Subject: Suction accumulator with built-in drier for a car air conditioner

We need a sealed accumulator-drier for the R-134a suction line of a passenger car, upright between evaporator and compressor. It must keep liquid from the compressor, return its oil steadily and dry the refrigerant. Garages replace it whole. We expect 50,000 a year and can pay 15 euros each, delivered.

It must hold back 0.6 litre of liquid and take up 7 g of water. Nowhere may the vapour's way be under 110 mm². The vessel has a space 105 mm across and 225 mm high; the complete unit may weigh 1 kg. Pressure reaches 16 bar at standstill; proof is 25 bar, burst above 50. Expect -30 to 100 °C, road salt, 10 g knocks and a 100 N hand push on either port or the vessel.

The car's points are fixed. From the centre of the vessel's top:

- Inlet mouth: 97 mm up, 7 right, 7 back, leaning 8° that way. It takes a spring-lock male end: 20.7 mm bore, 28 mm deep, and a 25.5 mm lip for the garter spring. Keep 40 mm clear across its way in.
- Outlet face: 233 up, 59 left, 15.5 back, facing up. It takes a 7 mm long spigot in a 17.7 mm bore. The hose's pad is 20 mm thick and held by an M8 nut, 8 mm high, 21 mm from the port, to the left and 22° back.
- M12 bolt, running fore and aft, its front end 5° up: 20 down, 54 left, 57 forward. Its panel is thin and must not buzz.
- M8 bolt, running sideways, its left end 9° up: 51 down, 71 right, 34 forward.
- M8 bolt, running sideways: 171 up, 66 left, 41 back.

The maker is a general manufacturer that casts, forges, presses, machines, bends tube, moulds plastics and rubber, welds, brazes and heat-treats, with the usual suppliers for plating, extrusions and stock parts.

## Design

## What the vessel has to survive

Proof at 25 bar sizes the walls. The three bolts and two ports lie far apart, so handling and knocks size the joints. A 100 N push on the outlet before it is bolted acts 233 mm above the dome: 23.3 N·m. At 10 g the 0.85 kg unit pulls with 0.85 × 98 = 83 N empty; 0.6 l of cold liquid adds about 0.78 kg and makes it 1.63 × 98 = 160 N.

## Getting vapour and oil out, but no liquid

Liquid should fall to the floor and vapour leave from the top, yet the oil collects below. A J-tube does both: its mouth is high, its bend dips into the pool, and a small hole there meters oil into the passing vapour.

| Choice | Taken | Alternative | Why it loses |
|---|---|---|---|
| Suction path | J-tube | Straight standpipe | Oil stays below its mouth |
| Inner tube | Separate 15 mm tube | The 19 mm outlet pipe carried on | Bent at 42 mm radius it is 103 mm across; the can's bore is 84.4 |
| Body | 89 mm across | 76 mm across | With 40 cm² inside, 0.6 l plus 0.14 l for bag, tubes and rounded floor stands 185 mm high; 50 mm more above makes 235, over the 225 allowed |
| Metal | Aluminium, 2.28 and 3.04 mm | Steel, 1.2 mm | 9.4 kg/m² against 6.2 and 8.2, and it needs paint |
| Construction | Two drawn cups, one 280 mm seam | Tube with two ends | Twice the seam to weld and leak-test |
| | | Turned from bar | An 89 × 202 mm bar weighs 3.4 kg; the price rules it out |
| Fixing | Bracket welded on | Clamp band | The other three quarters of a turn add about 45 g, and it can slip |

## Inside the can

The inlet enters on the axis and stops 9 mm below the dome's top. Its jet strikes a skirted deflector, whose low boss turns it outward. The deflector is 76 mm across in an 82.9 mm bore, which leaves a 3.5 mm ring of 864 mm².

The J-tube is 15 × 1 mm, so its bore passes 133 mm². Bent at 33 mm radius it is 81 mm across, with 1.7 mm free on each side. Its long leg leans 5.5° to centre the bend. The mouth lies 43 mm below the top, 7 mm inside the skirt.

Liquid may rise to the skirt's edge. That is 56 cm² × 15 cm = 0.84 l, less about 0.16 l for floor, bag and tubes: 0.68 l.

The 1.2 mm oil hole is 6 mm above the floor and leaves about 10 ml below it. A 350 micron mesh guards it. The mesh's nylon frame snaps under the bend, and four spokes bear on the can and steady the tube. A 1.5 mm hole in the outlet pipe, inside the skirt, evens out the pressure at rest, so that the bend's liquid is not siphoned over at the next start.

At about 15 % uptake, 7 g of water needs 47 g of molecular sieve. A 60 g bag fits between the J-tube's legs.

## Walls and the pipes' roots

The lower shell is 2.28 mm thick: hoop stress at proof is 2.5 × 86.7 / (2 × 2.28) = 48 MPa. The upper shell carries pipes and bracket, so it gets 3.04 mm.

In a bare 3 mm hole, the 23.3 N·m would put 23,300 / (π × 9.5² × 3) = 27 MPa of shear in the braze. Collars extruded 4 mm inward lengthen the lap to 7 mm and bring this to 12 MPa.

The upper rim widens to 94 mm and is turned to a seat 8 mm deep. The lower shell enters up to a shoulder, which sets the height before welding.

## Reaching the two ports

The outer pipes are 19 × 1.9 mm. At 42 mm radius the outside of a bend stretches by 9.5 / 42 = 23 %, which soft 6063 takes over a mandrel. Three bends lead the outlet behind the inlet coupling and leave 46 mm clear across its way in.

Expanding the inlet pipe's 15.2 mm bore to 20.7 would stretch it by 36 %, in several stages with annealing. A turned socket is brazed on instead. An inner dam stops the pipe and keeps braze out of the sealing bore. The lip's front slopes at 35°, so that the garter spring rides over it.

The outlet ends in a 16 mm thick block with the 17.7 mm bore, 8 mm deep. Its M8 stud has thread up to 31.7 mm above the face, for 28 mm of pad and nut.

## Three bolts in three planes

One strip, 2.66 mm thick, makes the bracket. A 30 mm band wraps a quarter of the can. Both its edges are welded along that whole quarter: welds over only 37° would save heat and time, but bear an estimated 58 MPa beside them at 10 g even with the can empty, where 54 is allowed. One arm climbs to the M12 point; the other becomes a shelf, a web and an ear for the lower M8 bolt. A lug ties the outlet pipe to the upper one. At the thin panel a rubber grommet isolates the bracket, and a steel sleeve limits its squeeze to 2 mm.

## Materials and processes at 50,000 a year

| Piece | Material | Process | What it asks of the shape |
|---|---|---|---|
| Upper and lower shell | Aluminium 6061-T4 | Deep-drawn soft in three and four draws, solution-treated | One wall each, round knuckles; seat turned afterwards |
| Inlet pipe, outlet pipe, J-tube | Aluminium 6063-T6 | Bent soft, aged; small holes drilled | One radius per tube size |
| Socket | Aluminium 6061-T6 | Turned from tube | Lip and sealing bore in one chucking |
| Connector block | Aluminium 6061-T6 | Sawn from an extrusion, machined | One section |
| Stud | Steel 23MnB4, class 8.8, zinc | Cold-headed, threads rolled | Collar and tip formed in line |
| Bracket | Aluminium 5052-H32 | Progressive die | Inside radii over one thickness |
| Pipe lug | Aluminium 6061-T4 | Progressive die | The same |
| Deflector | Aluminium 3003-H14 | Drawn once, pierced | Shallow cup |
| Sleeve | Steel DC01, zinc | Drawn, pierced | Round under the flange |
| Grommet | EPDM | Compression-moulded | Parts through its axis |
| Filter frame | PA6 | Moulded round the mesh | Draft; barbs clear of the cage |

Mesh, desiccant bag and cable tie are bought.

## Closing it in the right order

1. Braze block and lug to the outlet pipe, and the socket to the inlet pipe.
2. Braze both pipes into the upper shell in a jig that sets depth and direction.
3. Tack the deflector on. Braze in the J-tube; its seam is 16 mm inside the open rim, in plain sight.
4. Weld on the bracket.
5. Snap on the filter and tie in the bag.
6. Slide the lower shell over the spokes and weld the seam quickly. The bag starts 18 mm below it.
7. Proof-test, leak-test, purge and cap the ports.
8. Fit stud, grommet and sleeve.

## Check against the brief

| Target | Verdict |
|---|---|
| 0.6 l of liquid | Met: about 0.68 l |
| 7 g of water | Met: about 9 g, if the ports stay capped until fitting |
| 110 mm² passage | Met: 133 mm²; gauge the J-tube's bend for ovality |
| Vessel 105 × 225 mm | Met: 95.2 mm over the weld, 202 mm high |
| 1 kg | Met as drawn: 0.85 kg; the thicker strip and lug must share the 0.15 kg left |
| Ports, bolts, 40 mm clear way | Met as drawn: mouth, face and bolt holes within 1 mm of their points, the socket's bore 31.5 mm deep for 28; 46 mm clear |
| 25 bar proof, 50 bar burst | To be tested; the dome is estimated at 91 MPa at proof |
| 10 g knocks | Missed on paper: with welds over 37°, an estimated 58 MPa beside them, and in proportion about 112 with the liquid in, where 54 is allowed for repeated load. Welding the whole quarter turn spreads this load, but by how much isn't worked out. The strip must be thickened too, to a gauge worked out for the filled unit with these welds; this costs weight. The lug's stress in such a knock isn't worked out yet |
| 100 N on a port | Bolted: to be tested, an estimated 57 MPa in the lug against 66. Outlet still unbolted: to be tested for a lasting bend. Up to about 95 MPa in the dome is too much for a repeated load, but this push comes only a few times, in handling and fitting, and 6061-T4 yields at about 110 |
| 100 N on the vessel | Missed as a repeated load: estimated with welds over 37°, about 80 MPa in the lug, where 66 is allowed, and beside the bracket's welds, where 54 is, with higher peaks at the weld ends; about 65 N is allowed. The lug needs thicker sheet, worked out for the filled unit's 160 N at 10 g as well, and together with the bracket, as the stiffer part draws more load |
| Oil return, no liquid carried over, quiet panel | To be tested |
| Heat, cold and salt | To be tested |
| 15 euros | Not costed, which must be done before release, delivery included; drawn shells, one seam, stock tube and die-made brackets serve it |

The bracket's welds are the weak spot: their ends concentrate load, and their length costs heat and time. The stresses given for them and for the lug are estimates with welds over 37° and must be worked out anew. The separate socket adds a brazed joint that can leak. Pipe depths depend on the jig, since the pipes have no stop of their own in the dome.

Still open, and not yet in the model that follows, are a thicker bracket and lug. They hold up release, as they carry the vessel on the road. The missing costing holds it up too.

design.py (build123d, millimetres) builds the pieces and their assembly, and ends with product, the parts list, where each made piece names the folder of its shop programs. Its other words: bodies: what moves as one, the first standing still; joins: how the copies of a body hold; flexible: thin and springy; order: each copy with the way it comes from, and how far; stands: false if it is held, hung or bolted down; mounted: what a wall, door or bench holds; part_of: the larger machine; in_place: wound, tied or threaded where it sits; yearly: how many are made in a year; spec: the ratings, loads, sizes and flows of such a product.

FILE: design.py
from collections import namedtuple
from math import asin, cos, degrees, radians, sin, tan

from build123d import *


# Can. Depths run along its axis from the top of the dome.
CAN_D, CAN_H = 89, 202
HEAD_WALL, WALL = 3.04, 2.28  # the upper shell carries the pipes and is the thicker
CROWN_R, KNUCKLE_R = 89, 14
RIM_D, RIM_FROM, RIM_TO, RIM_END, RIM_BLEND = 94, 72, 79, 88, 8
LAP, LAP_PLAY, LAP_LEAD = 8, 0.3, 0.5  # the lower shell enters the rim's turned seat up to its shoulder
PORT_HOLE = 19.2  # brazing gap round the pipes
PORT_COLLAR_H, PORT_COLLAR_T = 4, 1.6  # extruded inward, for a brazed lap of over three pipe walls

# Pipes. Corners of the centre lines are measured from the top of the dome.
PIPE_D = 19
PIPE_R = 42  # the tightest bend that the soft tube bears
PIPE_WALL = 1.9
INLET_DEPTH, OUTLET_DEPTH = 9, 72  # inside the can, where the brazing jig sets them
INLET_NECK, INLET_LEG, INLET_CRANK, INLET_ROLL = 22, 41, 8, 45
OUTLET_OFFSET, OUTLET_CLOCK, OUTLET_NECK = 27, 6, 31
DIP, CREST_X, FACE_X = (-111.5, -27.5, -53.5), -153, -233  # the dip lies so far back that the coupling's cage passes it
END_Y, END_Z = 59, -15.5
AXIS_H = 54

# Socket: female half of a spring-lock coupling with a 20.7 bore; turned and brazed on instead of expanded from the pipe
SOCKET_BORE, SOCKET_D, SOCKET_L, SOCKET_TAIL, SOCKET_CONE, SOCKET_BLEND = 20.7, 23.5, 42, 20.2, 6, 10
LIP_D, LIP_BACK, LIP_MOUTH, LIP_LEAD = 25.8, 2.8, 23, 3
LIP_FACE, LIP_RAMP, LIP_R = 23.6, 1.6, 0.6  # the garter spring rides up the lip's sloped front to a round crest, 25.5 across
SOCKET_SEAT, DAM_BORE, DAM_L = 7.5, 16, 2  # the dam stops the pipe and keeps the braze out of the sealing bore

# Block: female half of a pad fitting with a 17.7 bore and an M8 stud
BLOCK_T, BLOCK_D, LOBE_D, WAIST_R, BLOCK_ROLL = 16, 32, 20, 6, -22
STUD_OFFSET = 21
PORT_BORE, PORT_L, PORT_LEAD, THROAT_D, SEAT_L = 17.7, 8, 0.6, 15, 6
STUD_D, STUD_PITCH, STUD_OUT = 8, 1.25, 42
STUD_IN, COLLAR_D, COLLAR_L = 15, 10, 1.5  # the collar stops the stud
COLLAR_SEAT, COLLAR_SUNK = 10.5, 0.3  # it lies below the mating face
TIP_D, TIP_L, TIP_CONE = 5.2, 7.5, 2.5
TIP_FLATS = 4.5

# Bracket and lug
SHEET, BEND_R = 2.66, 3
BAND_X, BAND_W, BAND_WRAP, BAND_DROP, BAND_RUN = 34.5, 30, 90, 3, 17
ARM_RISE, ARM_L, ARM_SHIFT, PAD_SKEW = 35, 17, 27.5, 8
PAD_L, PAD_CORNER, GROMMET_AT = 37, 4, 17
SHELF_L, SHELF_CORNER, SHELF_NOTCH = 57, 27, 5
WEB_X, WEB_SKEW, WEB_W, WEB_H, WEB_CORNER = 26, 9, 28, 52, 5
EAR_W, EAR_L, EAR_CORNER, EAR_HOLE_AT, BOLT_HOLE = 29, 31, 13, 18, 9  # clearance for M8
JIG_HOLE, JIG_HOLE_AT = 3, (2, 33)
LUG_X, LUG_W, LUG_LIP, EYE_D, EYE_AT = -198, 19, 6.5, 23, (26.5, 10)
LUG_RUN, LUG_ROOT, LUG_NECK = 4, 27, 8  # behind the pipe

# Filler metal as it stands on the seams
GIRTH_R, GIRTH_PROUD, GIRTH_RIPPLES = 5, 0.6, 108
STITCH_R, STITCH_HIGH, STITCH_OUT, STITCH_AT, STITCH_ARC, STITCH_RIPPLES = 4, 2.8, 2, 45, 80, 22  # with its rounded ends it fills the band's quarter turn
RIPPLE_DEEP = 0.25
FILLET_L, FILLET_H, ROOT_FILLET = 5, 1.5, 1.2

# Grommet and sleeve
GROMMET_D, GROMMET_LIP, GROMMET_ROUND = 33, 6, 4
GROMMET_HOLE, GROMMET_BARB = 21, 26
SLEEVE_FLANGE, SLEEVE_BORE, SLEEVE_T, SLEEVE_R = 24, 14, 1.21, 2.5
SLEEVE_GRIP = 0.8  # the rubber's bore is so much under the sleeve
SLEEVE_SHORT = 2  # the bolt squeezes the rubber so far before the sleeve seats

# J-tube and deflector
J_D, J_WALL, J_R = 15, 1, 33
J_INSERT = 24  # in the outlet pipe's bore, with a brazing gap of 0.1; the jig sets the depth and centres the bend
J_BOTTOM, J_SHORT, J_LEAN, J_TURN = 186, 108, 5.5, 189.5
OIL_HOLE, SIPHON_HOLE, SIPHON_AT = 1.2, 1.5, 36
DEFLECTOR_AT, DEFLECTOR_D, DEFLECTOR_H, DEFLECTOR_T, DEFLECTOR_R = 27, 76, 23, 1.21, 3
BOSS_D, BOSS_H, BOSS_R = 30, 3, 10

# Oil filter, clipped under the J-tube's bend; its four spokes steady the bend in the can. Heights run from the mesh
MESH_T, MESH_BELOW, MESH_GRIP = 0.3, 9, 0.9  # below the tube's centre line; moulded so far into the walls
CAGE_L, CAGE_UP, CAGE_DOWN, CAGE_WALL, CAGE_LEDGE = 18, 20, 1.5, 1.8, 0.4
CLIP_L, CLIP_H, BARB, BARB_FROM, BARB_L, BARB_LEAD = 32, 7, 0.6, 11.5, 4, 3
SPOKE_T, SPOKE_LAND, SPOKE_LEAD, SPOKE_TIGHT = 2, 3, (3, 7), 0.08  # they span a little more than the shell's bore
DRAFT, ROOT_R = 0.6, 0.6

# Desiccant bag and its tie
BAG_L, BAG_T, BAG_W, BAG_TAPER, BAG_SEAL, BAG_SEAM = 66, 49.2, 50, 22, 4, 2
TIE_BITE = 1  # how far the tie is drawn into the bag
TIE_AT, TIE_W, TIE_T, TIE_HEAD = 139, 3.6, 1.2, (6.4, 4.6, 6.2)

RIM_BORE = CAN_D + LAP_PLAY
PORTS = [(0, 0), (OUTLET_OFFSET, 0)]
CAGE_W = J_D + 2 * CAGE_WALL
WINDOW = (CAGE_L - 2 * (CAGE_WALL + CAGE_LEDGE), J_D - 2 * CAGE_LEDGE)
MESH = [side + 2 * MESH_GRIP for side in WINDOW]
STUD_THREADS = [(0, STUD_IN - COLLAR_L - STUD_PITCH), (STUD_IN + STUD_PITCH, STUD_IN + STUD_OUT - TIP_L - TIP_CONE)]
GROMMET_H = 2 * GROMMET_LIP + SHEET
SLEEVE_L = GROMMET_H - SLEEVE_SHORT
INLET_WAY = Vector(-1, 0, 0).rotate(Axis.Z, INLET_CRANK).rotate(Axis.X, INLET_ROLL)
INLET_END = Vector(-INLET_NECK, 0, 0) + INLET_WAY * INLET_LEG
INLET_PATH = [(INLET_DEPTH, 0, 0), (-INLET_NECK, 0, 0), INLET_END]
OUTLET_WAY = Vector(0, -1, 0).rotate(Axis.X, OUTLET_CLOCK)
SIPHON = Plane(OUTLET_WAY * (OUTLET_OFFSET - PIPE_D / 2) + (SIPHON_AT, 0, 0), z_dir=-OUTLET_WAY)
OUTLET_PATH = [*(OUTLET_WAY * OUTLET_OFFSET + (x, 0, 0) for x in (OUTLET_DEPTH, -OUTLET_NECK)), DIP, (CREST_X, END_Y, END_Z), (FACE_X + BLOCK_T - SEAT_L, END_Y, END_Z)]

# The long leg leans out until the bend is centred in the can.
J_LONG = (J_R * (2 * cos(radians(J_LEAN)) - 1) - OUTLET_OFFSET) / sin(radians(J_LEAN))
J_NECK = J_BOTTOM - J_R * (1 + 2 * sin(radians(J_LEAN))) - J_LONG * cos(radians(J_LEAN)) - OUTLET_DEPTH + J_INSERT
with BuildLine() as J_PATH:  # the J-tube's centre line: x toward the outlet, y the depth
    neck = PolarLine((OUTLET_OFFSET, OUTLET_DEPTH - J_INSERT), J_NECK, 90)
    kink = JernArc(neck @ 1, neck % 1, J_R, -J_LEAN)
    long_leg = PolarLine(kink @ 1, J_LONG, 90 - J_LEAN)
    turn = JernArc(long_leg @ 1, long_leg % 1, J_R, J_TURN)
    short_leg = PolarLine(turn @ 1, J_SHORT, 90 - J_LEAN + J_TURN)
LEGS_AT_TIE = [(leg @ ((TIE_AT - (leg @ 0).Y) / (leg @ 1 - leg @ 0).Y)).X for leg in (long_leg, short_leg)]
BAG_X = sum(LEGS_AT_TIE) / 2


def round_corners(sketch, corners):
    """Rounds each corner (x, y, radius) of a sketch."""
    for x, y, radius in (c for c in corners if len(c) == 3):
        fillet(sketch.vertices().sort_by_distance((x, y, 0))[0], radius)


def revolved(corners):
    """The solid of revolution of an outline of corners (r, z) or (r, z, radius)."""
    with BuildPart() as body:
        with BuildSketch(Plane.XZ) as section:
            Polygon(*(c[:2] for c in corners), align=None)
            round_corners(section, corners)
        revolve(axis=Axis.Z)
    return body.part


def cup(inset, height, rim=False):
    """The solid within a shell's outside (inset 0) or inside (inset its wall), dome down."""
    r, crown, knuckle = CAN_D / 2 - inset, CROWN_R - inset, KNUCKLE_R - inset
    slope = degrees(asin((r - knuckle) / (crown - knuckle)))
    step = (RIM_D - CAN_D) / 2
    with BuildPart() as body:
        with BuildSketch(Plane.XZ) as section:
            with BuildLine():
                dome = CenterArc((0, CROWN_R), crown, -90, slope)
                corner = JernArc(dome @ 1, dome % 1, knuckle, 90 - slope)
                side = [(r, RIM_FROM), (r + step, RIM_TO), (r + step, height)] if rim else [(r, height)]
                Polyline(corner @ 1, *side, (0, height), dome @ 0)
            make_face()
            if rim:
                round_corners(section, [(r, RIM_FROM, RIM_BLEND + inset), (r + step, RIM_TO, RIM_BLEND + HEAD_WALL - inset)])
        revolve(axis=Axis.Z)
    return body.part


def make_upper_shell():
    with BuildPart() as collars:  # their ends follow the dome
        with BuildSketch(), Locations(*PORTS):
            Circle(PORT_HOLE / 2 + PORT_COLLAR_T)
        extrude(amount=RIM_FROM)
        add(Pos(0, 0, PORT_COLLAR_H) * cup(HEAD_WALL, RIM_END), mode=Mode.SUBTRACT)
    with BuildPart() as shell:
        add(cup(0, RIM_END, rim=True))
        add(cup(HEAD_WALL, RIM_END, rim=True) - collars.part, mode=Mode.SUBTRACT)
        with Locations(*PORTS):
            Hole(PORT_HOLE / 2)
        with Locations((0, 0, RIM_END)):
            CounterSinkHole(RIM_BORE / 2, RIM_BORE / 2 + LAP_LEAD, LAP, 60)
    return shell.part


def make_lower_shell():
    height = CAN_H - RIM_END + LAP
    with BuildPart() as shell:
        add(cup(0, height))
        add(cup(WALL, height), mode=Mode.SUBTRACT)
    return shell.part


def pipe(corners):
    """A tube bent round the corners of its centre line."""
    with BuildPart() as tube:
        with BuildLine() as path:
            FilletPolyline(*corners, radius=PIPE_R)
        with BuildSketch(Plane(corners[0], z_dir=(-1, 0, 0))):
            Circle(PIPE_D / 2)
            Circle(PIPE_D / 2 - PIPE_WALL, mode=Mode.SUBTRACT)
        sweep(path=path.line)
    return tube.part


def make_inlet_pipe():
    return pipe(INLET_PATH)


# The socket's outlines as (r, z) or (r, z, radius), from the lip to the tail
SOCKET_OUTSIDE = [(LIP_FACE / 2, SOCKET_L), (LIP_D / 2, SOCKET_L - LIP_RAMP, LIP_R), (SOCKET_D / 2, SOCKET_L - LIP_BACK, LIP_R),
                  (SOCKET_D / 2, SOCKET_CONE, SOCKET_BLEND), (SOCKET_TAIL / 2, 0)]
SOCKET_INSIDE = [(LIP_MOUTH / 2, SOCKET_L), (SOCKET_BORE / 2, SOCKET_L - LIP_LEAD, SOCKET_BLEND / 2), (SOCKET_BORE / 2, SOCKET_SEAT + DAM_L + 1), (DAM_BORE / 2, SOCKET_SEAT + DAM_L)]


def make_socket():
    seat = [(DAM_BORE / 2, SOCKET_SEAT), (PORT_HOLE / 2, SOCKET_SEAT), (PORT_HOLE / 2, 0)]
    return revolved(SOCKET_INSIDE + seat + SOCKET_OUTSIDE[::-1])


def make_outlet_pipe():
    with BuildPart() as outlet:
        add(pipe(OUTLET_PATH))
        with Locations(SIPHON):
            Hole(SIPHON_HOLE / 2, PIPE_D / 2)
    return outlet.part


def block_outline():
    """The two-lobed section of the block's extrusion."""
    with BuildSketch() as outline:
        Circle(BLOCK_D / 2)
        with Locations((STUD_OFFSET, 0)):
            Circle(LOBE_D / 2)
        fillet(outline.vertices().filter_by(lambda v: abs(v.Y) > 1), WAIST_R)
    return outline.sketch


def make_block():
    with BuildPart() as block:
        extrude(block_outline(), BLOCK_T)
        Hole(THROAT_D / 2)
        Cylinder(PORT_HOLE / 2, 2 * SEAT_L, mode=Mode.SUBTRACT)
        with Locations((0, 0, BLOCK_T)):
            CounterSinkHole(PORT_BORE / 2, PORT_BORE / 2 + PORT_LEAD, PORT_L, 60)
        with Locations((STUD_OFFSET, 0, BLOCK_T)):
            CounterBoreHole(STUD_D / 2, COLLAR_SEAT / 2, COLLAR_L + COLLAR_SUNK)
    return block.part


def stud_profile(r):
    """The stud's outline up to its drive tip, with threaded lengths of radius r."""
    core, face, tip = (STUD_D - 0.65 * STUD_PITCH) / 2, STUD_IN, STUD_IN + STUD_OUT - TIP_L
    (_, inner), (outer, _) = STUD_THREADS
    return [(0, 0), (r, 0), (r, inner), (core, inner), (core, face - COLLAR_L), (COLLAR_D / 2, face - COLLAR_L), (COLLAR_D / 2, face),
            (core, face), (core, outer), (r, outer), (r, tip - TIP_CONE), (core, tip - TIP_CONE), (TIP_D / 2, tip)]


def make_stud():
    profile = stud_profile(STUD_D / 2)
    tip = profile[-1][1]
    with BuildPart() as stud:
        with BuildSketch(Plane.XZ):
            Polygon(*profile, (0, tip), align=None)
        revolve(axis=Axis.Z)
        with BuildSketch(Plane.XY.offset(tip)):
            RegularPolygon(TIP_FLATS / 2, 6, major_radius=False)
        extrude(amount=TIP_L)
    return stud.part


# A sheet piece is a chain of flat legs. Each is bent off an edge of its parent (which lies to the edge's right)
# and is drawn from that edge's start, x along the bend. Corners are (x, y) or (x, y, radius); holes (x, y, d).
Leg = namedtuple("Leg", "outline holes parent edge angle radius", defaults=((), None, None, 0, BEND_R))


def strip(width, length):
    return [(0, 0), (width, 0), (width, length), (0, length)]


def along(point, length, angle):
    return point[0] + length * cos(radians(angle)), point[1] + length * sin(radians(angle))


# The shelf is drawn from its bend at the can, so its x runs toward the dome.
WEB_NEAR = (WEB_X, SHELF_L)
WEB_FAR = along(WEB_NEAR, -WEB_W, 90 + WEB_SKEW)
PAD_LEFT = (-ARM_SHIFT, ARM_L)
PAD_RIGHT = along(PAD_LEFT, BAND_W, PAD_SKEW)
BRACKET = {
    "band": Leg(strip(BAND_W, BAND_RUN)),
    "arm": Leg([(0, 0), (BAND_W, 0), PAD_RIGHT, PAD_LEFT], (), "band", ((0, BAND_RUN), (BAND_W, BAND_RUN)), ARM_RISE),
    "pad": Leg([(0, 0), (BAND_W, 0), (BAND_W, PAD_L, PAD_CORNER), (0, PAD_L, PAD_CORNER)], [(BAND_W / 2, GROMMET_AT, GROMMET_HOLE)], "arm", (PAD_LEFT, PAD_RIGHT), -ARM_RISE),
    "drop": Leg(strip(BAND_W, BAND_DROP), (), "band", ((BAND_W, 0), (0, 0)), -BAND_WRAP, CAN_D / 2),
    "shelf": Leg([(0, 0), (BAND_W, 0), along(WEB_FAR, -SHELF_NOTCH, WEB_SKEW), WEB_FAR, WEB_NEAR, (*along(WEB_NEAR, -BAND_W - BEND_R, WEB_SKEW), SHELF_CORNER)],
                 [(*JIG_HOLE_AT, JIG_HOLE)], "drop", ((0, BAND_DROP), (BAND_W, BAND_DROP)), BAND_WRAP),
    "web": Leg([(0, 0), (WEB_W, 0), (WEB_W, WEB_H), (0, WEB_H, WEB_CORNER)], (), "shelf", (WEB_NEAR, WEB_FAR), 90),
    "ear": Leg([(0, 0), (EAR_W, 0), (EAR_W, EAR_L, EAR_CORNER), (0, EAR_L, EAR_CORNER)], [(EAR_W / 2, EAR_HOLE_AT, BOLT_HOLE)],
               "web", ((WEB_W, WEB_H), (WEB_W, WEB_H - EAR_W)), 90),
}
EYE_LEFT, EYE_RIGHT, EYE_LOW = EYE_AT[0] - EYE_D / 2, EYE_AT[0] + EYE_D / 2, EYE_AT[1] + EYE_D / 2
LUG = {
    "foot": Leg([(0, 0), (LUG_W, 0), (LUG_ROOT, LUG_RUN), (0, LUG_RUN)]),
    "lip": Leg([(0, 0), (LUG_W, 0), (LUG_W, 1.5, 1.2), (1, LUG_LIP, 2)], (), "foot", ((LUG_W, 0), (0, 0)), 90, PIPE_D / 2),
    "eye": Leg([(0, 0), (LUG_ROOT, 0), (EYE_RIGHT, 0, EYE_AT[1] - 0.5), (EYE_RIGHT, EYE_LOW, EYE_D / 2 - 0.1), (EYE_LEFT, EYE_LOW, EYE_D / 2 - 0.1), (EYE_LEFT, LUG_NECK, 2), (0, LUG_NECK - 2, 2)],
               [(*EYE_AT, BOLT_HOLE)], "foot", ((0, LUG_RUN), (LUG_ROOT, LUG_RUN)), -90),
}


def bend_start(leg):
    """Where a leg's bend begins on its parent, and the bend's length."""
    a, b = (Vector(p) for p in leg.edge)
    return Plane(a, b - a, (0, 0, 1)).location, (b - a).length


def bend_axis(leg):
    """The height of a bend's axis over the sheet's underside."""
    return SHEET + leg.radius if leg.angle > 0 else -leg.radius


def leg_place(legs, name):
    leg = legs[name]
    if not leg.parent:
        return Location()
    return leg_place(legs, leg.parent) * bend_start(leg)[0] * Pos(0, 0, bend_axis(leg)) * Rot(leg.angle, 0, 0) * Pos(0, 0, -bend_axis(leg))


def leg_sketch(leg):
    with BuildSketch() as flat:
        Polygon(*(p[:2] for p in leg.outline), align=None)
        round_corners(flat, leg.outline)
        for x, y, d in leg.holes:
            with Locations((x, y)):
                Circle(d / 2, mode=Mode.SUBTRACT)
    return flat.sketch


def folded(legs):
    with BuildPart() as piece:
        for name, leg in legs.items():
            if leg.parent:
                start, length = bend_start(leg)
                edge = Plane(leg_place(legs, leg.parent) * start)
                with BuildSketch(Plane(edge.origin, edge.x_dir, -edge.y_dir)):
                    Rectangle(length, SHEET, align=Align.MIN)
                revolve(axis=Axis(edge.origin + edge.z_dir * bend_axis(leg), edge.x_dir * leg.angle), revolution_arc=abs(leg.angle))
            with BuildSketch(Plane(leg_place(legs, name))):
                add(leg_sketch(leg))
            extrude(amount=SHEET)
    return piece.part


def make_bracket():
    return folded(BRACKET)


def make_lug():
    return folded(LUG)


def rippled(radius, crown, arc, count):
    """A weld run of round section about the z axis; each ripple sinks toward the next."""
    with BuildPart() as ripple:
        for angle, sunk in (0, 0), (arc / count, RIPPLE_DEEP):
            with BuildSketch(Plane.XZ.rotated((0, 0, angle + 180))), Locations((-radius, 0)):
                Circle(crown - sunk)
        loft()
    with BuildPart() as run, PolarLocations(0, count, -arc / 2, arc):
        add(ripple.part)
    return run.part


def make_girth_bead():
    with BuildPart() as bead:
        add(rippled(RIM_D / 2 + GIRTH_PROUD - GIRTH_R, GIRTH_R, 360, GIRTH_RIPPLES))
        Cylinder(CAN_D / 2, 4 * GIRTH_R, mode=Mode.SUBTRACT)
        Cylinder(RIM_D / 2, 2 * GIRTH_R, align=(Align.CENTER, Align.CENTER, Align.MAX), mode=Mode.SUBTRACT)
    return bead.part


def make_bracket_bead():
    """A fillet weld round the can's axis z; the band's edge lies at z = 0, the band below it."""
    r = CAN_D / 2 + STITCH_HIGH - STITCH_R
    with BuildPart() as bead:
        with Locations((0, 0, STITCH_OUT)):
            add(rippled(r, STITCH_R, STITCH_ARC, STITCH_RIPPLES))
            with PolarLocations(r, 2, -STITCH_ARC / 2, STITCH_ARC, endpoint=True):  # the rounded ends
                Sphere(STITCH_R - 1.5 * RIPPLE_DEEP, rotation=(0, 0, 180))
        Cylinder(CAN_D / 2, 4 * STITCH_R, rotation=(0, 0, 180), mode=Mode.SUBTRACT)
        split(bisect_by=Plane.XY)
    return bead.part


def root_fillet(x):
    """The braze round a pipe that enters the dome x off its axis; it stands on the dome's outside."""
    slope, r = asin(x / CROWN_R), PIPE_D / 2
    dome = Plane((x, 0, CROWN_R * (1 - cos(slope))), (cos(slope), 0, sin(slope)), (-sin(slope), 0, cos(slope)))
    with BuildPart() as ring:
        for depth, radius in (-ROOT_FILLET, r + 0.2), (2 * ROOT_FILLET, r + 2 * ROOT_FILLET):
            with BuildSketch(dome.moved(Pos(0, 0, depth))):
                Ellipse(radius / cos(slope), radius)
        loft()
        add(cup(0, RIM_END), mode=Mode.SUBTRACT)
        with Locations((x, 0)):
            Hole(r)
    return ring.part


def make_inlet_fillet():
    return root_fillet(0)


def make_outlet_fillet():
    return root_fillet(OUTLET_OFFSET)

def make_braze_fillet():
    r = PIPE_D / 2
    with BuildPart() as ring:
        with BuildSketch(Plane.XZ):
            with BuildLine():
                Polyline((r + FILLET_H, 0), (r, 0), (r, -FILLET_L), (r + 0.2, -FILLET_L))
                RadiusArc((r + 0.2, -FILLET_L), (r + FILLET_H, 0), 3 * FILLET_L)
            make_face()
        revolve(axis=Axis.Z)
    return ring.part


def make_grommet():
    bore, r = SLEEVE_BORE / 2 + SLEEVE_T - SLEEVE_GRIP / 2, GROMMET_D / 2
    low, high = -GROMMET_LIP, SHEET + GROMMET_LIP
    corners = [(bore, low), (GROMMET_HOLE / 2, low, 1), (GROMMET_BARB / 2, -1.5, 1), (GROMMET_BARB / 2, 0), (GROMMET_HOLE / 2, 0),
               (GROMMET_HOLE / 2, SHEET), (r, SHEET, 1), (r, high, GROMMET_ROUND), (bore, high, SLEEVE_R)]
    return revolved(corners)

def make_sleeve():
    r, top = SLEEVE_BORE / 2, SLEEVE_L + SLEEVE_T
    corners = [(r, 0), (r + SLEEVE_T, 0), (r + SLEEVE_T, SLEEVE_L, SLEEVE_R), (SLEEVE_FLANGE / 2, SLEEVE_L), (SLEEVE_FLANGE / 2, top), (r, top, SLEEVE_R + SLEEVE_T)]
    return revolved(corners)


def make_j_tube():
    with BuildPart() as tube:
        with BuildSketch(Plane((OUTLET_OFFSET, 0, OUTLET_DEPTH - J_INSERT))):
            Circle(J_D / 2)
            Circle(J_D / 2 - J_WALL, mode=Mode.SUBTRACT)
        sweep(path=Plane.XZ * J_PATH.wire())
        with Locations((0, 0, J_BOTTOM + J_D / 2)):
            Hole(OIL_HOLE / 2, J_D / 2)
    return tube.part


def cap(inset, height):
    """The solid within the deflector's outside (inset 0) or inside (inset DEFLECTOR_T); its boss spreads the jet."""
    r, shift = DEFLECTOR_D / 2 - inset, inset * tan(BOSS_H / BOSS_D * 1.5)
    corners = [(0, inset - BOSS_H), (BOSS_D / 6 - shift, inset - BOSS_H, BOSS_R - inset), (BOSS_D / 2 - shift, inset, BOSS_R + inset), (r, inset, DEFLECTOR_R + DEFLECTOR_T - inset), (r, height), (0, height)]
    return revolved(corners)


def make_deflector():
    with BuildPart() as deflector:
        add(cap(0, DEFLECTOR_H))
        add(cap(DEFLECTOR_T, DEFLECTOR_H), mode=Mode.SUBTRACT)
        with Locations((OUTLET_OFFSET, 0)):
            Hole(PORT_HOLE / 2)
    return deflector.part


def drafted(length, width, start, end, draft=DRAFT):
    """A block with rounded corners between two heights of the filter, narrowing toward the second."""
    with BuildPart() as block:
        with BuildSketch(Plane.XY.offset(start)):
            RectangleRounded(length, width, 0.8)
        extrude(amount=end - start, taper=draft)
    return block.part


def saddle_room():
    """The underside of the J-tube's bend, open upward."""
    r, flare = J_D / 2, J_R * tan(radians(DRAFT))
    with BuildPart() as room:
        with BuildSketch(Plane.YZ):
            with BuildLine():
                ThreePointArc((-r, J_R), (0, J_R + r), (r, J_R))
                Polyline((r, J_R), (r + flare, 0), (-r - flare, 0), (-r, J_R))
            make_face()
        revolve(axis=Axis.Y)
    return Pos(0, 0, -MESH_BELOW - J_R) * room.part


def make_screen():
    with BuildPart() as screen:
        with BuildSketch():
            RectangleRounded(*MESH, 1)
        extrude(amount=MESH_T)
    return screen.part


def make_filter_frame():
    r, wall, land = J_D / 2, CAN_D / 2 - WALL + SPOKE_TIGHT / 2, SPOKE_LAND - CAGE_UP
    with BuildPart() as barbs:
        with BuildSketch(Plane.YZ.offset(BARB_FROM)), Locations((r, -CAGE_UP)):
            Polygon((BARB, 0), (-BARB, BARB_LEAD), (-BARB, CLIP_H), (BARB, CLIP_H), align=None)
        extrude(amount=BARB_L, dir=(1, 0, 0))
        with Locations((0, 0, -MESH_BELOW - J_R)):
            Torus(J_R, r, rotation=(90, 0, 0), mode=Mode.SUBTRACT)
        mirror(about=Plane.XZ)
        mirror(about=Plane.YZ)
    with BuildPart() as frame:
        with BuildSketch(Plane.XY.offset(-CAGE_UP)):  # the spokes, whose lead-in guides the lower shell on
            Rectangle(CAN_D, SPOKE_T, rotation=45)
            Rectangle(CAN_D, SPOKE_T, rotation=-45)
        extrude(amount=CAGE_UP + CAGE_DOWN, taper=DRAFT)
        add(revolved([(0, -CAGE_UP), (wall, -CAGE_UP), (wall, land), (wall - SPOKE_LEAD[0], land + SPOKE_LEAD[1]), (CAGE_L / 2, CAGE_DOWN), (0, CAGE_DOWN)]), mode=Mode.INTERSECT)
        add([drafted(CAGE_L, CAGE_W, -CAGE_UP, CAGE_DOWN), drafted(CLIP_L, CAGE_W, -CAGE_UP, CLIP_H - CAGE_UP)])
        fillet(frame.edges().filter_by(lambda e: e.is_interior and e.length > CLIP_H - 1), ROOT_R)
        for room in saddle_room(), drafted(*WINDOW, 0, -CAGE_UP, -DRAFT), drafted(*WINDOW, MESH_T, CAGE_DOWN, -DRAFT), make_screen():
            add(room, mode=Mode.SUBTRACT)
        add(barbs.part)
    return frame.part


def make_desiccant_bag():
    with BuildPart() as bag:
        for z, thick in (0, BAG_SEAM), (BAG_SEAL, BAG_SEAM), (BAG_SEAL + BAG_TAPER / 3, 0.65 * BAG_T), (BAG_SEAL + BAG_TAPER, BAG_T), (BAG_L / 2, BAG_T):
            with BuildSketch(Plane.XY.offset(z - BAG_L / 2)):
                SlotOverall(BAG_W, thick, rotation=90)
        loft(ruled=True)
        mirror(about=Plane.XY)
    return bag.part


def make_cable_tie():
    with BuildPart() as tie:
        with BuildSketch() as bundle:
            with Locations(*((x - BAG_X, 0) for x in LEGS_AT_TIE)):
                Circle(J_D / 2)
            SlotOverall(BAG_W - 2 * TIE_BITE, BAG_T - 2 * TIE_BITE, rotation=90)
            inside = make_hull()
            offset(amount=TIE_T)
            add(inside, mode=Mode.SUBTRACT)
        extrude(amount=TIE_W / 2, both=True)
        with Locations((0, BAG_W / 2 - TIE_BITE + TIE_HEAD[1] / 2)):
            Box(*TIE_HEAD)
    return tie.part


TOP = Pos(0, 0, AXIS_H)
CAN = TOP * Plane((0, 0, 0), OUTLET_WAY, (1, 0, 0)).location  # z along the depth, x toward the outlet
BLOCK = TOP * Pos(FACE_X + BLOCK_T, END_Y, END_Z) * Rot(BLOCK_ROLL, 0, 0) * Plane((0, 0, 0), (0, 1, 0), (-1, 0, 0)).location
SOCKET = TOP * Plane(INLET_END, z_dir=INLET_WAY).location * Pos(0, 0, -SOCKET_SEAT)
BAND = TOP * Pos(BAND_X, 0, CAN_D / 2)
GROMMET = BAND * leg_place(BRACKET, "pad") * Pos(BAND_W / 2, GROMMET_AT)
STITCH_WAY = Vector(0, 0, 1).rotate(Axis.X, STITCH_AT)
STITCHES = [TOP * Plane((x, 0, 0), STITCH_WAY, (side, 0, 0)).location for x, side in ((BAND_X, -1), (BAND_X + BAND_W, 1))]
FILTER = CAN * Pos(0, 0, J_BOTTOM + MESH_BELOW)

if __name__ == "__main__":
    assembly = Compound(children=[
        CAN * make_upper_shell(),  # Upper shell-1
        CAN * Pos(0, 0, CAN_H) * Rot(180, 0, 0) * make_lower_shell(),  # Lower shell-1
        TOP * make_inlet_pipe(),  # Inlet pipe-1
        SOCKET * make_socket(),  # Socket-1
        TOP * make_outlet_pipe(),  # Outlet pipe-1
        BLOCK * make_block(),  # Connector block-1
        BLOCK * Pos(STUD_OFFSET, 0, BLOCK_T - COLLAR_SUNK - STUD_IN) * make_stud(),  # Stud-1
        TOP * Pos(LUG_X, END_Y, END_Z - PIPE_D / 2 - SHEET) * make_lug(),  # Pipe lug-1
        BAND * make_bracket(),  # Bracket-1
        CAN * Pos(0, 0, RIM_END) * make_girth_bead(),  # Girth bead-1
        *[place * make_bracket_bead() for place in STITCHES],  # Bracket bead
        BLOCK * make_braze_fillet(),  # Braze fillet-1
        CAN * make_inlet_fillet(),  # Inlet fillet-1
        CAN * make_outlet_fillet(),  # Outlet fillet-1
        GROMMET * make_grommet(),  # Grommet-1
        GROMMET * Pos(0, 0, SLEEVE_SHORT - GROMMET_LIP) * make_sleeve(),  # Sleeve-1
        CAN * make_j_tube(),  # J-tube-1
        CAN * Pos(0, 0, DEFLECTOR_AT) * make_deflector(),  # Deflector-1
        FILTER * make_filter_frame(),  # Filter frame-1
        FILTER * make_screen(),  # Screen-1
        CAN * Pos(BAG_X, 0, TIE_AT) * make_desiccant_bag(),  # Desiccant bag-1
        CAN * Pos(BAG_X, 0, TIE_AT) * make_cable_tie(),  # Cable tie-1
    ])

PAD_UP, BAG_WAY = Plane(GROMMET).z_dir, -Plane(CAN).y_dir
product = {
    "name": "Air-conditioning accumulator-drier",
    "yearly": 50000,
    "part_of": "car air conditioning",
    "stands": False,
    "mounted": ["Bracket-1"],  # the car holds it at the sleeve, the ear and the lug's eye, in three planes
    "pieces": {  # tempers are those before joining: T6 falls to about T4 at the brazes, and H32 softens beside the welds
        "Upper shell": {"folder": "upper_shell", "material": "aluminium 6061-T4", "finish": "aluminium"},
        "Lower shell": {"folder": "lower_shell", "material": "aluminium 6061-T4", "finish": "aluminium"},
        "Inlet pipe": {"folder": "inlet_pipe", "material": "aluminium 6063-T6", "finish": "aluminium"},
        "Socket": {"folder": "socket", "material": "aluminium 6061-T6", "finish": "aluminium"},
        "Outlet pipe": {"folder": "outlet_pipe", "material": "aluminium 6063-T6", "finish": "aluminium"},
        "Connector block": {"folder": "block", "material": "aluminium 6061-T6", "finish": "aluminium",
                            "threads": [{"male": False, "d": STUD_D, "pitch": STUD_PITCH, "from": [STUD_OFFSET, 0, 0], "to": [STUD_OFFSET, 0, BLOCK_T - COLLAR_SUNK - COLLAR_L]}]},
        "Stud": {"folder": "stud", "material": "bolt steel 23MnB4", "finish": "zinc steel",
                 "threads": [{"male": True, "d": STUD_D, "pitch": STUD_PITCH, "from": [0, 0, a], "to": [0, 0, b]} for a, b in STUD_THREADS]},
        "Pipe lug": {"folder": "lug", "material": "aluminium 6061-T4", "finish": "aluminium"},
        "Bracket": {"folder": "bracket", "material": "aluminium 5052-H32", "finish": "aluminium"},
        "Grommet": {"folder": "grommet", "material": "rubber EPDM", "finish": "black rubber"},
        "Sleeve": {"folder": "sleeve", "material": "steel DC01", "finish": "zinc steel"},
        "J-tube": {"folder": "j_tube", "material": "aluminium 6063-T6", "finish": "aluminium"},
        "Deflector": {"folder": "deflector", "material": "aluminium 3003-H14", "finish": "aluminium"},
        "Filter frame": {"folder": "filter_frame", "material": "PA6", "finish": "white plastic"},
        # The next five are no pieces, but the filler metal of their seams
        "Girth bead": {"bought": "AlSi5 welding wire, as laid on the seam", "material": "aluminium", "finish": "aluminium", "grams": 8},
        "Bracket bead": {"bought": "AlSi5 welding rod, as laid on the seam", "material": "aluminium", "finish": "aluminium", "grams": 2.4},
        "Braze fillet": {"bought": "AlSi12 brazing ring 19 x 2, as run", "material": "aluminium", "finish": "aluminium", "grams": 0.6},
        "Inlet fillet": {"bought": "AlSi12 brazing ring 19 x 1.5, as run", "material": "aluminium", "finish": "aluminium", "grams": 0.3},
        "Outlet fillet": {"bought": "AlSi12 brazing ring 19 x 1.5, as run on the slope", "material": "aluminium", "finish": "aluminium", "grams": 0.3},
        "Screen": {"bought": "woven nylon filter mesh, cut 15.4 x 16, 350 micron", "material": "PA6", "finish": "grey plastic", "grams": 0.1},
        "Desiccant bag": {"bought": "desiccant bag, 60 g of molecular sieve in polyester felt, for R-134a", "material": "felt", "finish": "white felt", "grams": 66},
        "Cable tie": {"bought": "cable tie 3.6 x 300, nylon, 180 N", "material": "pa66", "finish": "natural white nylon", "grams": 1.4, "flexible": True},
    },
    "bodies": {"vessel": ["Upper shell-1"]},
    "joins": [
        ["Inlet pipe-1", "Upper shell-1", "solder"],  # every solder is a torch braze with AlSi12, quenched in water
        ["Socket-1", "Inlet pipe-1", "solder"],
        ["Outlet pipe-1", "Upper shell-1", "solder"],
        ["Connector block-1", "Outlet pipe-1", "solder"],
        ["Pipe lug-1", "Outlet pipe-1", "solder"],
        ["Deflector-1", "Outlet pipe-1", "weld"],  # TIG tacks at the hole and at the skirt, before the J-tube goes in
        ["J-tube-1", "Outlet pipe-1", "solder"],  # with a ring, in sight at the shell's mouth and on the dry side of the deflector
        ["Bracket-1", "Upper shell-1", "weld"],  # a TIG fillet on each edge, along the whole quarter turn
        ["Lower shell-1", "Upper shell-1", "weld"],  # MIG girth seam
        *[["Girth bead-1", side, "weld"] for side in ("Upper shell-1", "Lower shell-1")],
        *[[bead, side, "weld"] for bead in ("Bracket bead-1", "Bracket bead-2") for side in ("Bracket-1", "Upper shell-1")],
        *[["Braze fillet-1", side, "solder"] for side in ("Outlet pipe-1", "Connector block-1")],
        *[[f"{port} fillet-1", side, "solder"] for port in ("Inlet", "Outlet") for side in (f"{port} pipe-1", "Upper shell-1")],
        ["Stud-1", "Connector block-1", "glue"],  # thread-locking patch
        ["Filter frame-1", "J-tube-1", "snap"],
        ["Filter frame-1", "Screen-1", "overmould"],
        ["Cable tie-1", "J-tube-1", "tie"],
        ["Cable tie-1", "Desiccant bag-1", "tie"],
        ["Sleeve-1", "Grommet-1", "press"],
    ],
    "spec": {
        "size": [CAN_H - FACE_X + STUD_OUT, None, None],
        "grams": 850,
        "mates": [["Stud-1", "M8"]],
        "loads": [{"in": name, "bar": 25} for name in ("Upper shell-1", "Lower shell-1", "Inlet pipe-1", "Outlet pipe-1")]  # proof pressure
                 + [{"on": name, "newtons": 100, "way": [0, 0, -1]} for name in ("Socket-1", "Connector block-1", "Lower shell-1")],  # a hand's push
        "flows": [{"of": "refrigerant R-134a", "bar": 16, "bore": 13,
                   "in": (SOCKET * Pos(0, 0, SOCKET_L - 5)).position, "out": (BLOCK * Pos(0, 0, BLOCK_T - 3)).position}],
    },
    "order": [
        {"put": ["Upper shell-1"]},
        {"group": "outlet", "steps": [
            {"put": ["Outlet pipe-1"]},
            {"put": ["Braze fillet-1"], "from": [-1, 0, 0], "travel": 15},
            {"put": ["Connector block-1"], "from": [-1, 0, 0], "travel": 15},
            {"put": ["Pipe lug-1"], "from": [0, -1, -1], "travel": 20},
            {"put": ["Outlet fillet-1"], "from": [1, 0, 0], "travel": 80}]},
        {"put": ["@outlet"], "from": [-1, 0, 0], "travel": 80},
        {"group": "inlet", "steps": [
            {"put": ["Inlet pipe-1"]},
            {"put": ["Socket-1"], "from": INLET_WAY, "travel": 15},
            {"put": ["Inlet fillet-1"], "from": [1, 0, 0], "travel": 15}]},
        {"put": ["@inlet"], "from": [-1, 0, 0], "travel": 12},
        {"put": ["Deflector-1"], "from": [1, 0, 0], "travel": 70},
        {"put": ["J-tube-1"], "from": [1, 0, 0], "travel": 55},
        {"put": ["Bracket-1"], "from": [0, -1, 1], "travel": 40},
        {"put": ["Bracket bead-1", "Bracket bead-2"], "from": STITCH_WAY, "travel": 10},
        {"group": "filter", "steps": [
            {"put": ["Screen-1"]},
            {"put": ["Filter frame-1"], "from": [0, 1, 0], "travel": 50}]},
        {"put": ["@filter"], "from": [1, 0, 0], "travel": 25},
        {"put": ["Desiccant bag-1"], "from": BAG_WAY, "travel": 80},
        {"put": ["Cable tie-1"], "in_place": "tied"},
        {"put": ["Lower shell-1"], "from": [1, 0, 0], "travel": 125},
        {"put": ["Girth bead-1"], "from": [1, 0, 0], "travel": 120},
        {"put": ["Stud-1"], "from": [-1, 0, 0], "travel": 20},
        {"put": ["Grommet-1"], "from": PAD_UP, "travel": 15},
        {"put": ["Sleeve-1"], "from": PAD_UP, "travel": 20},
    ],
}
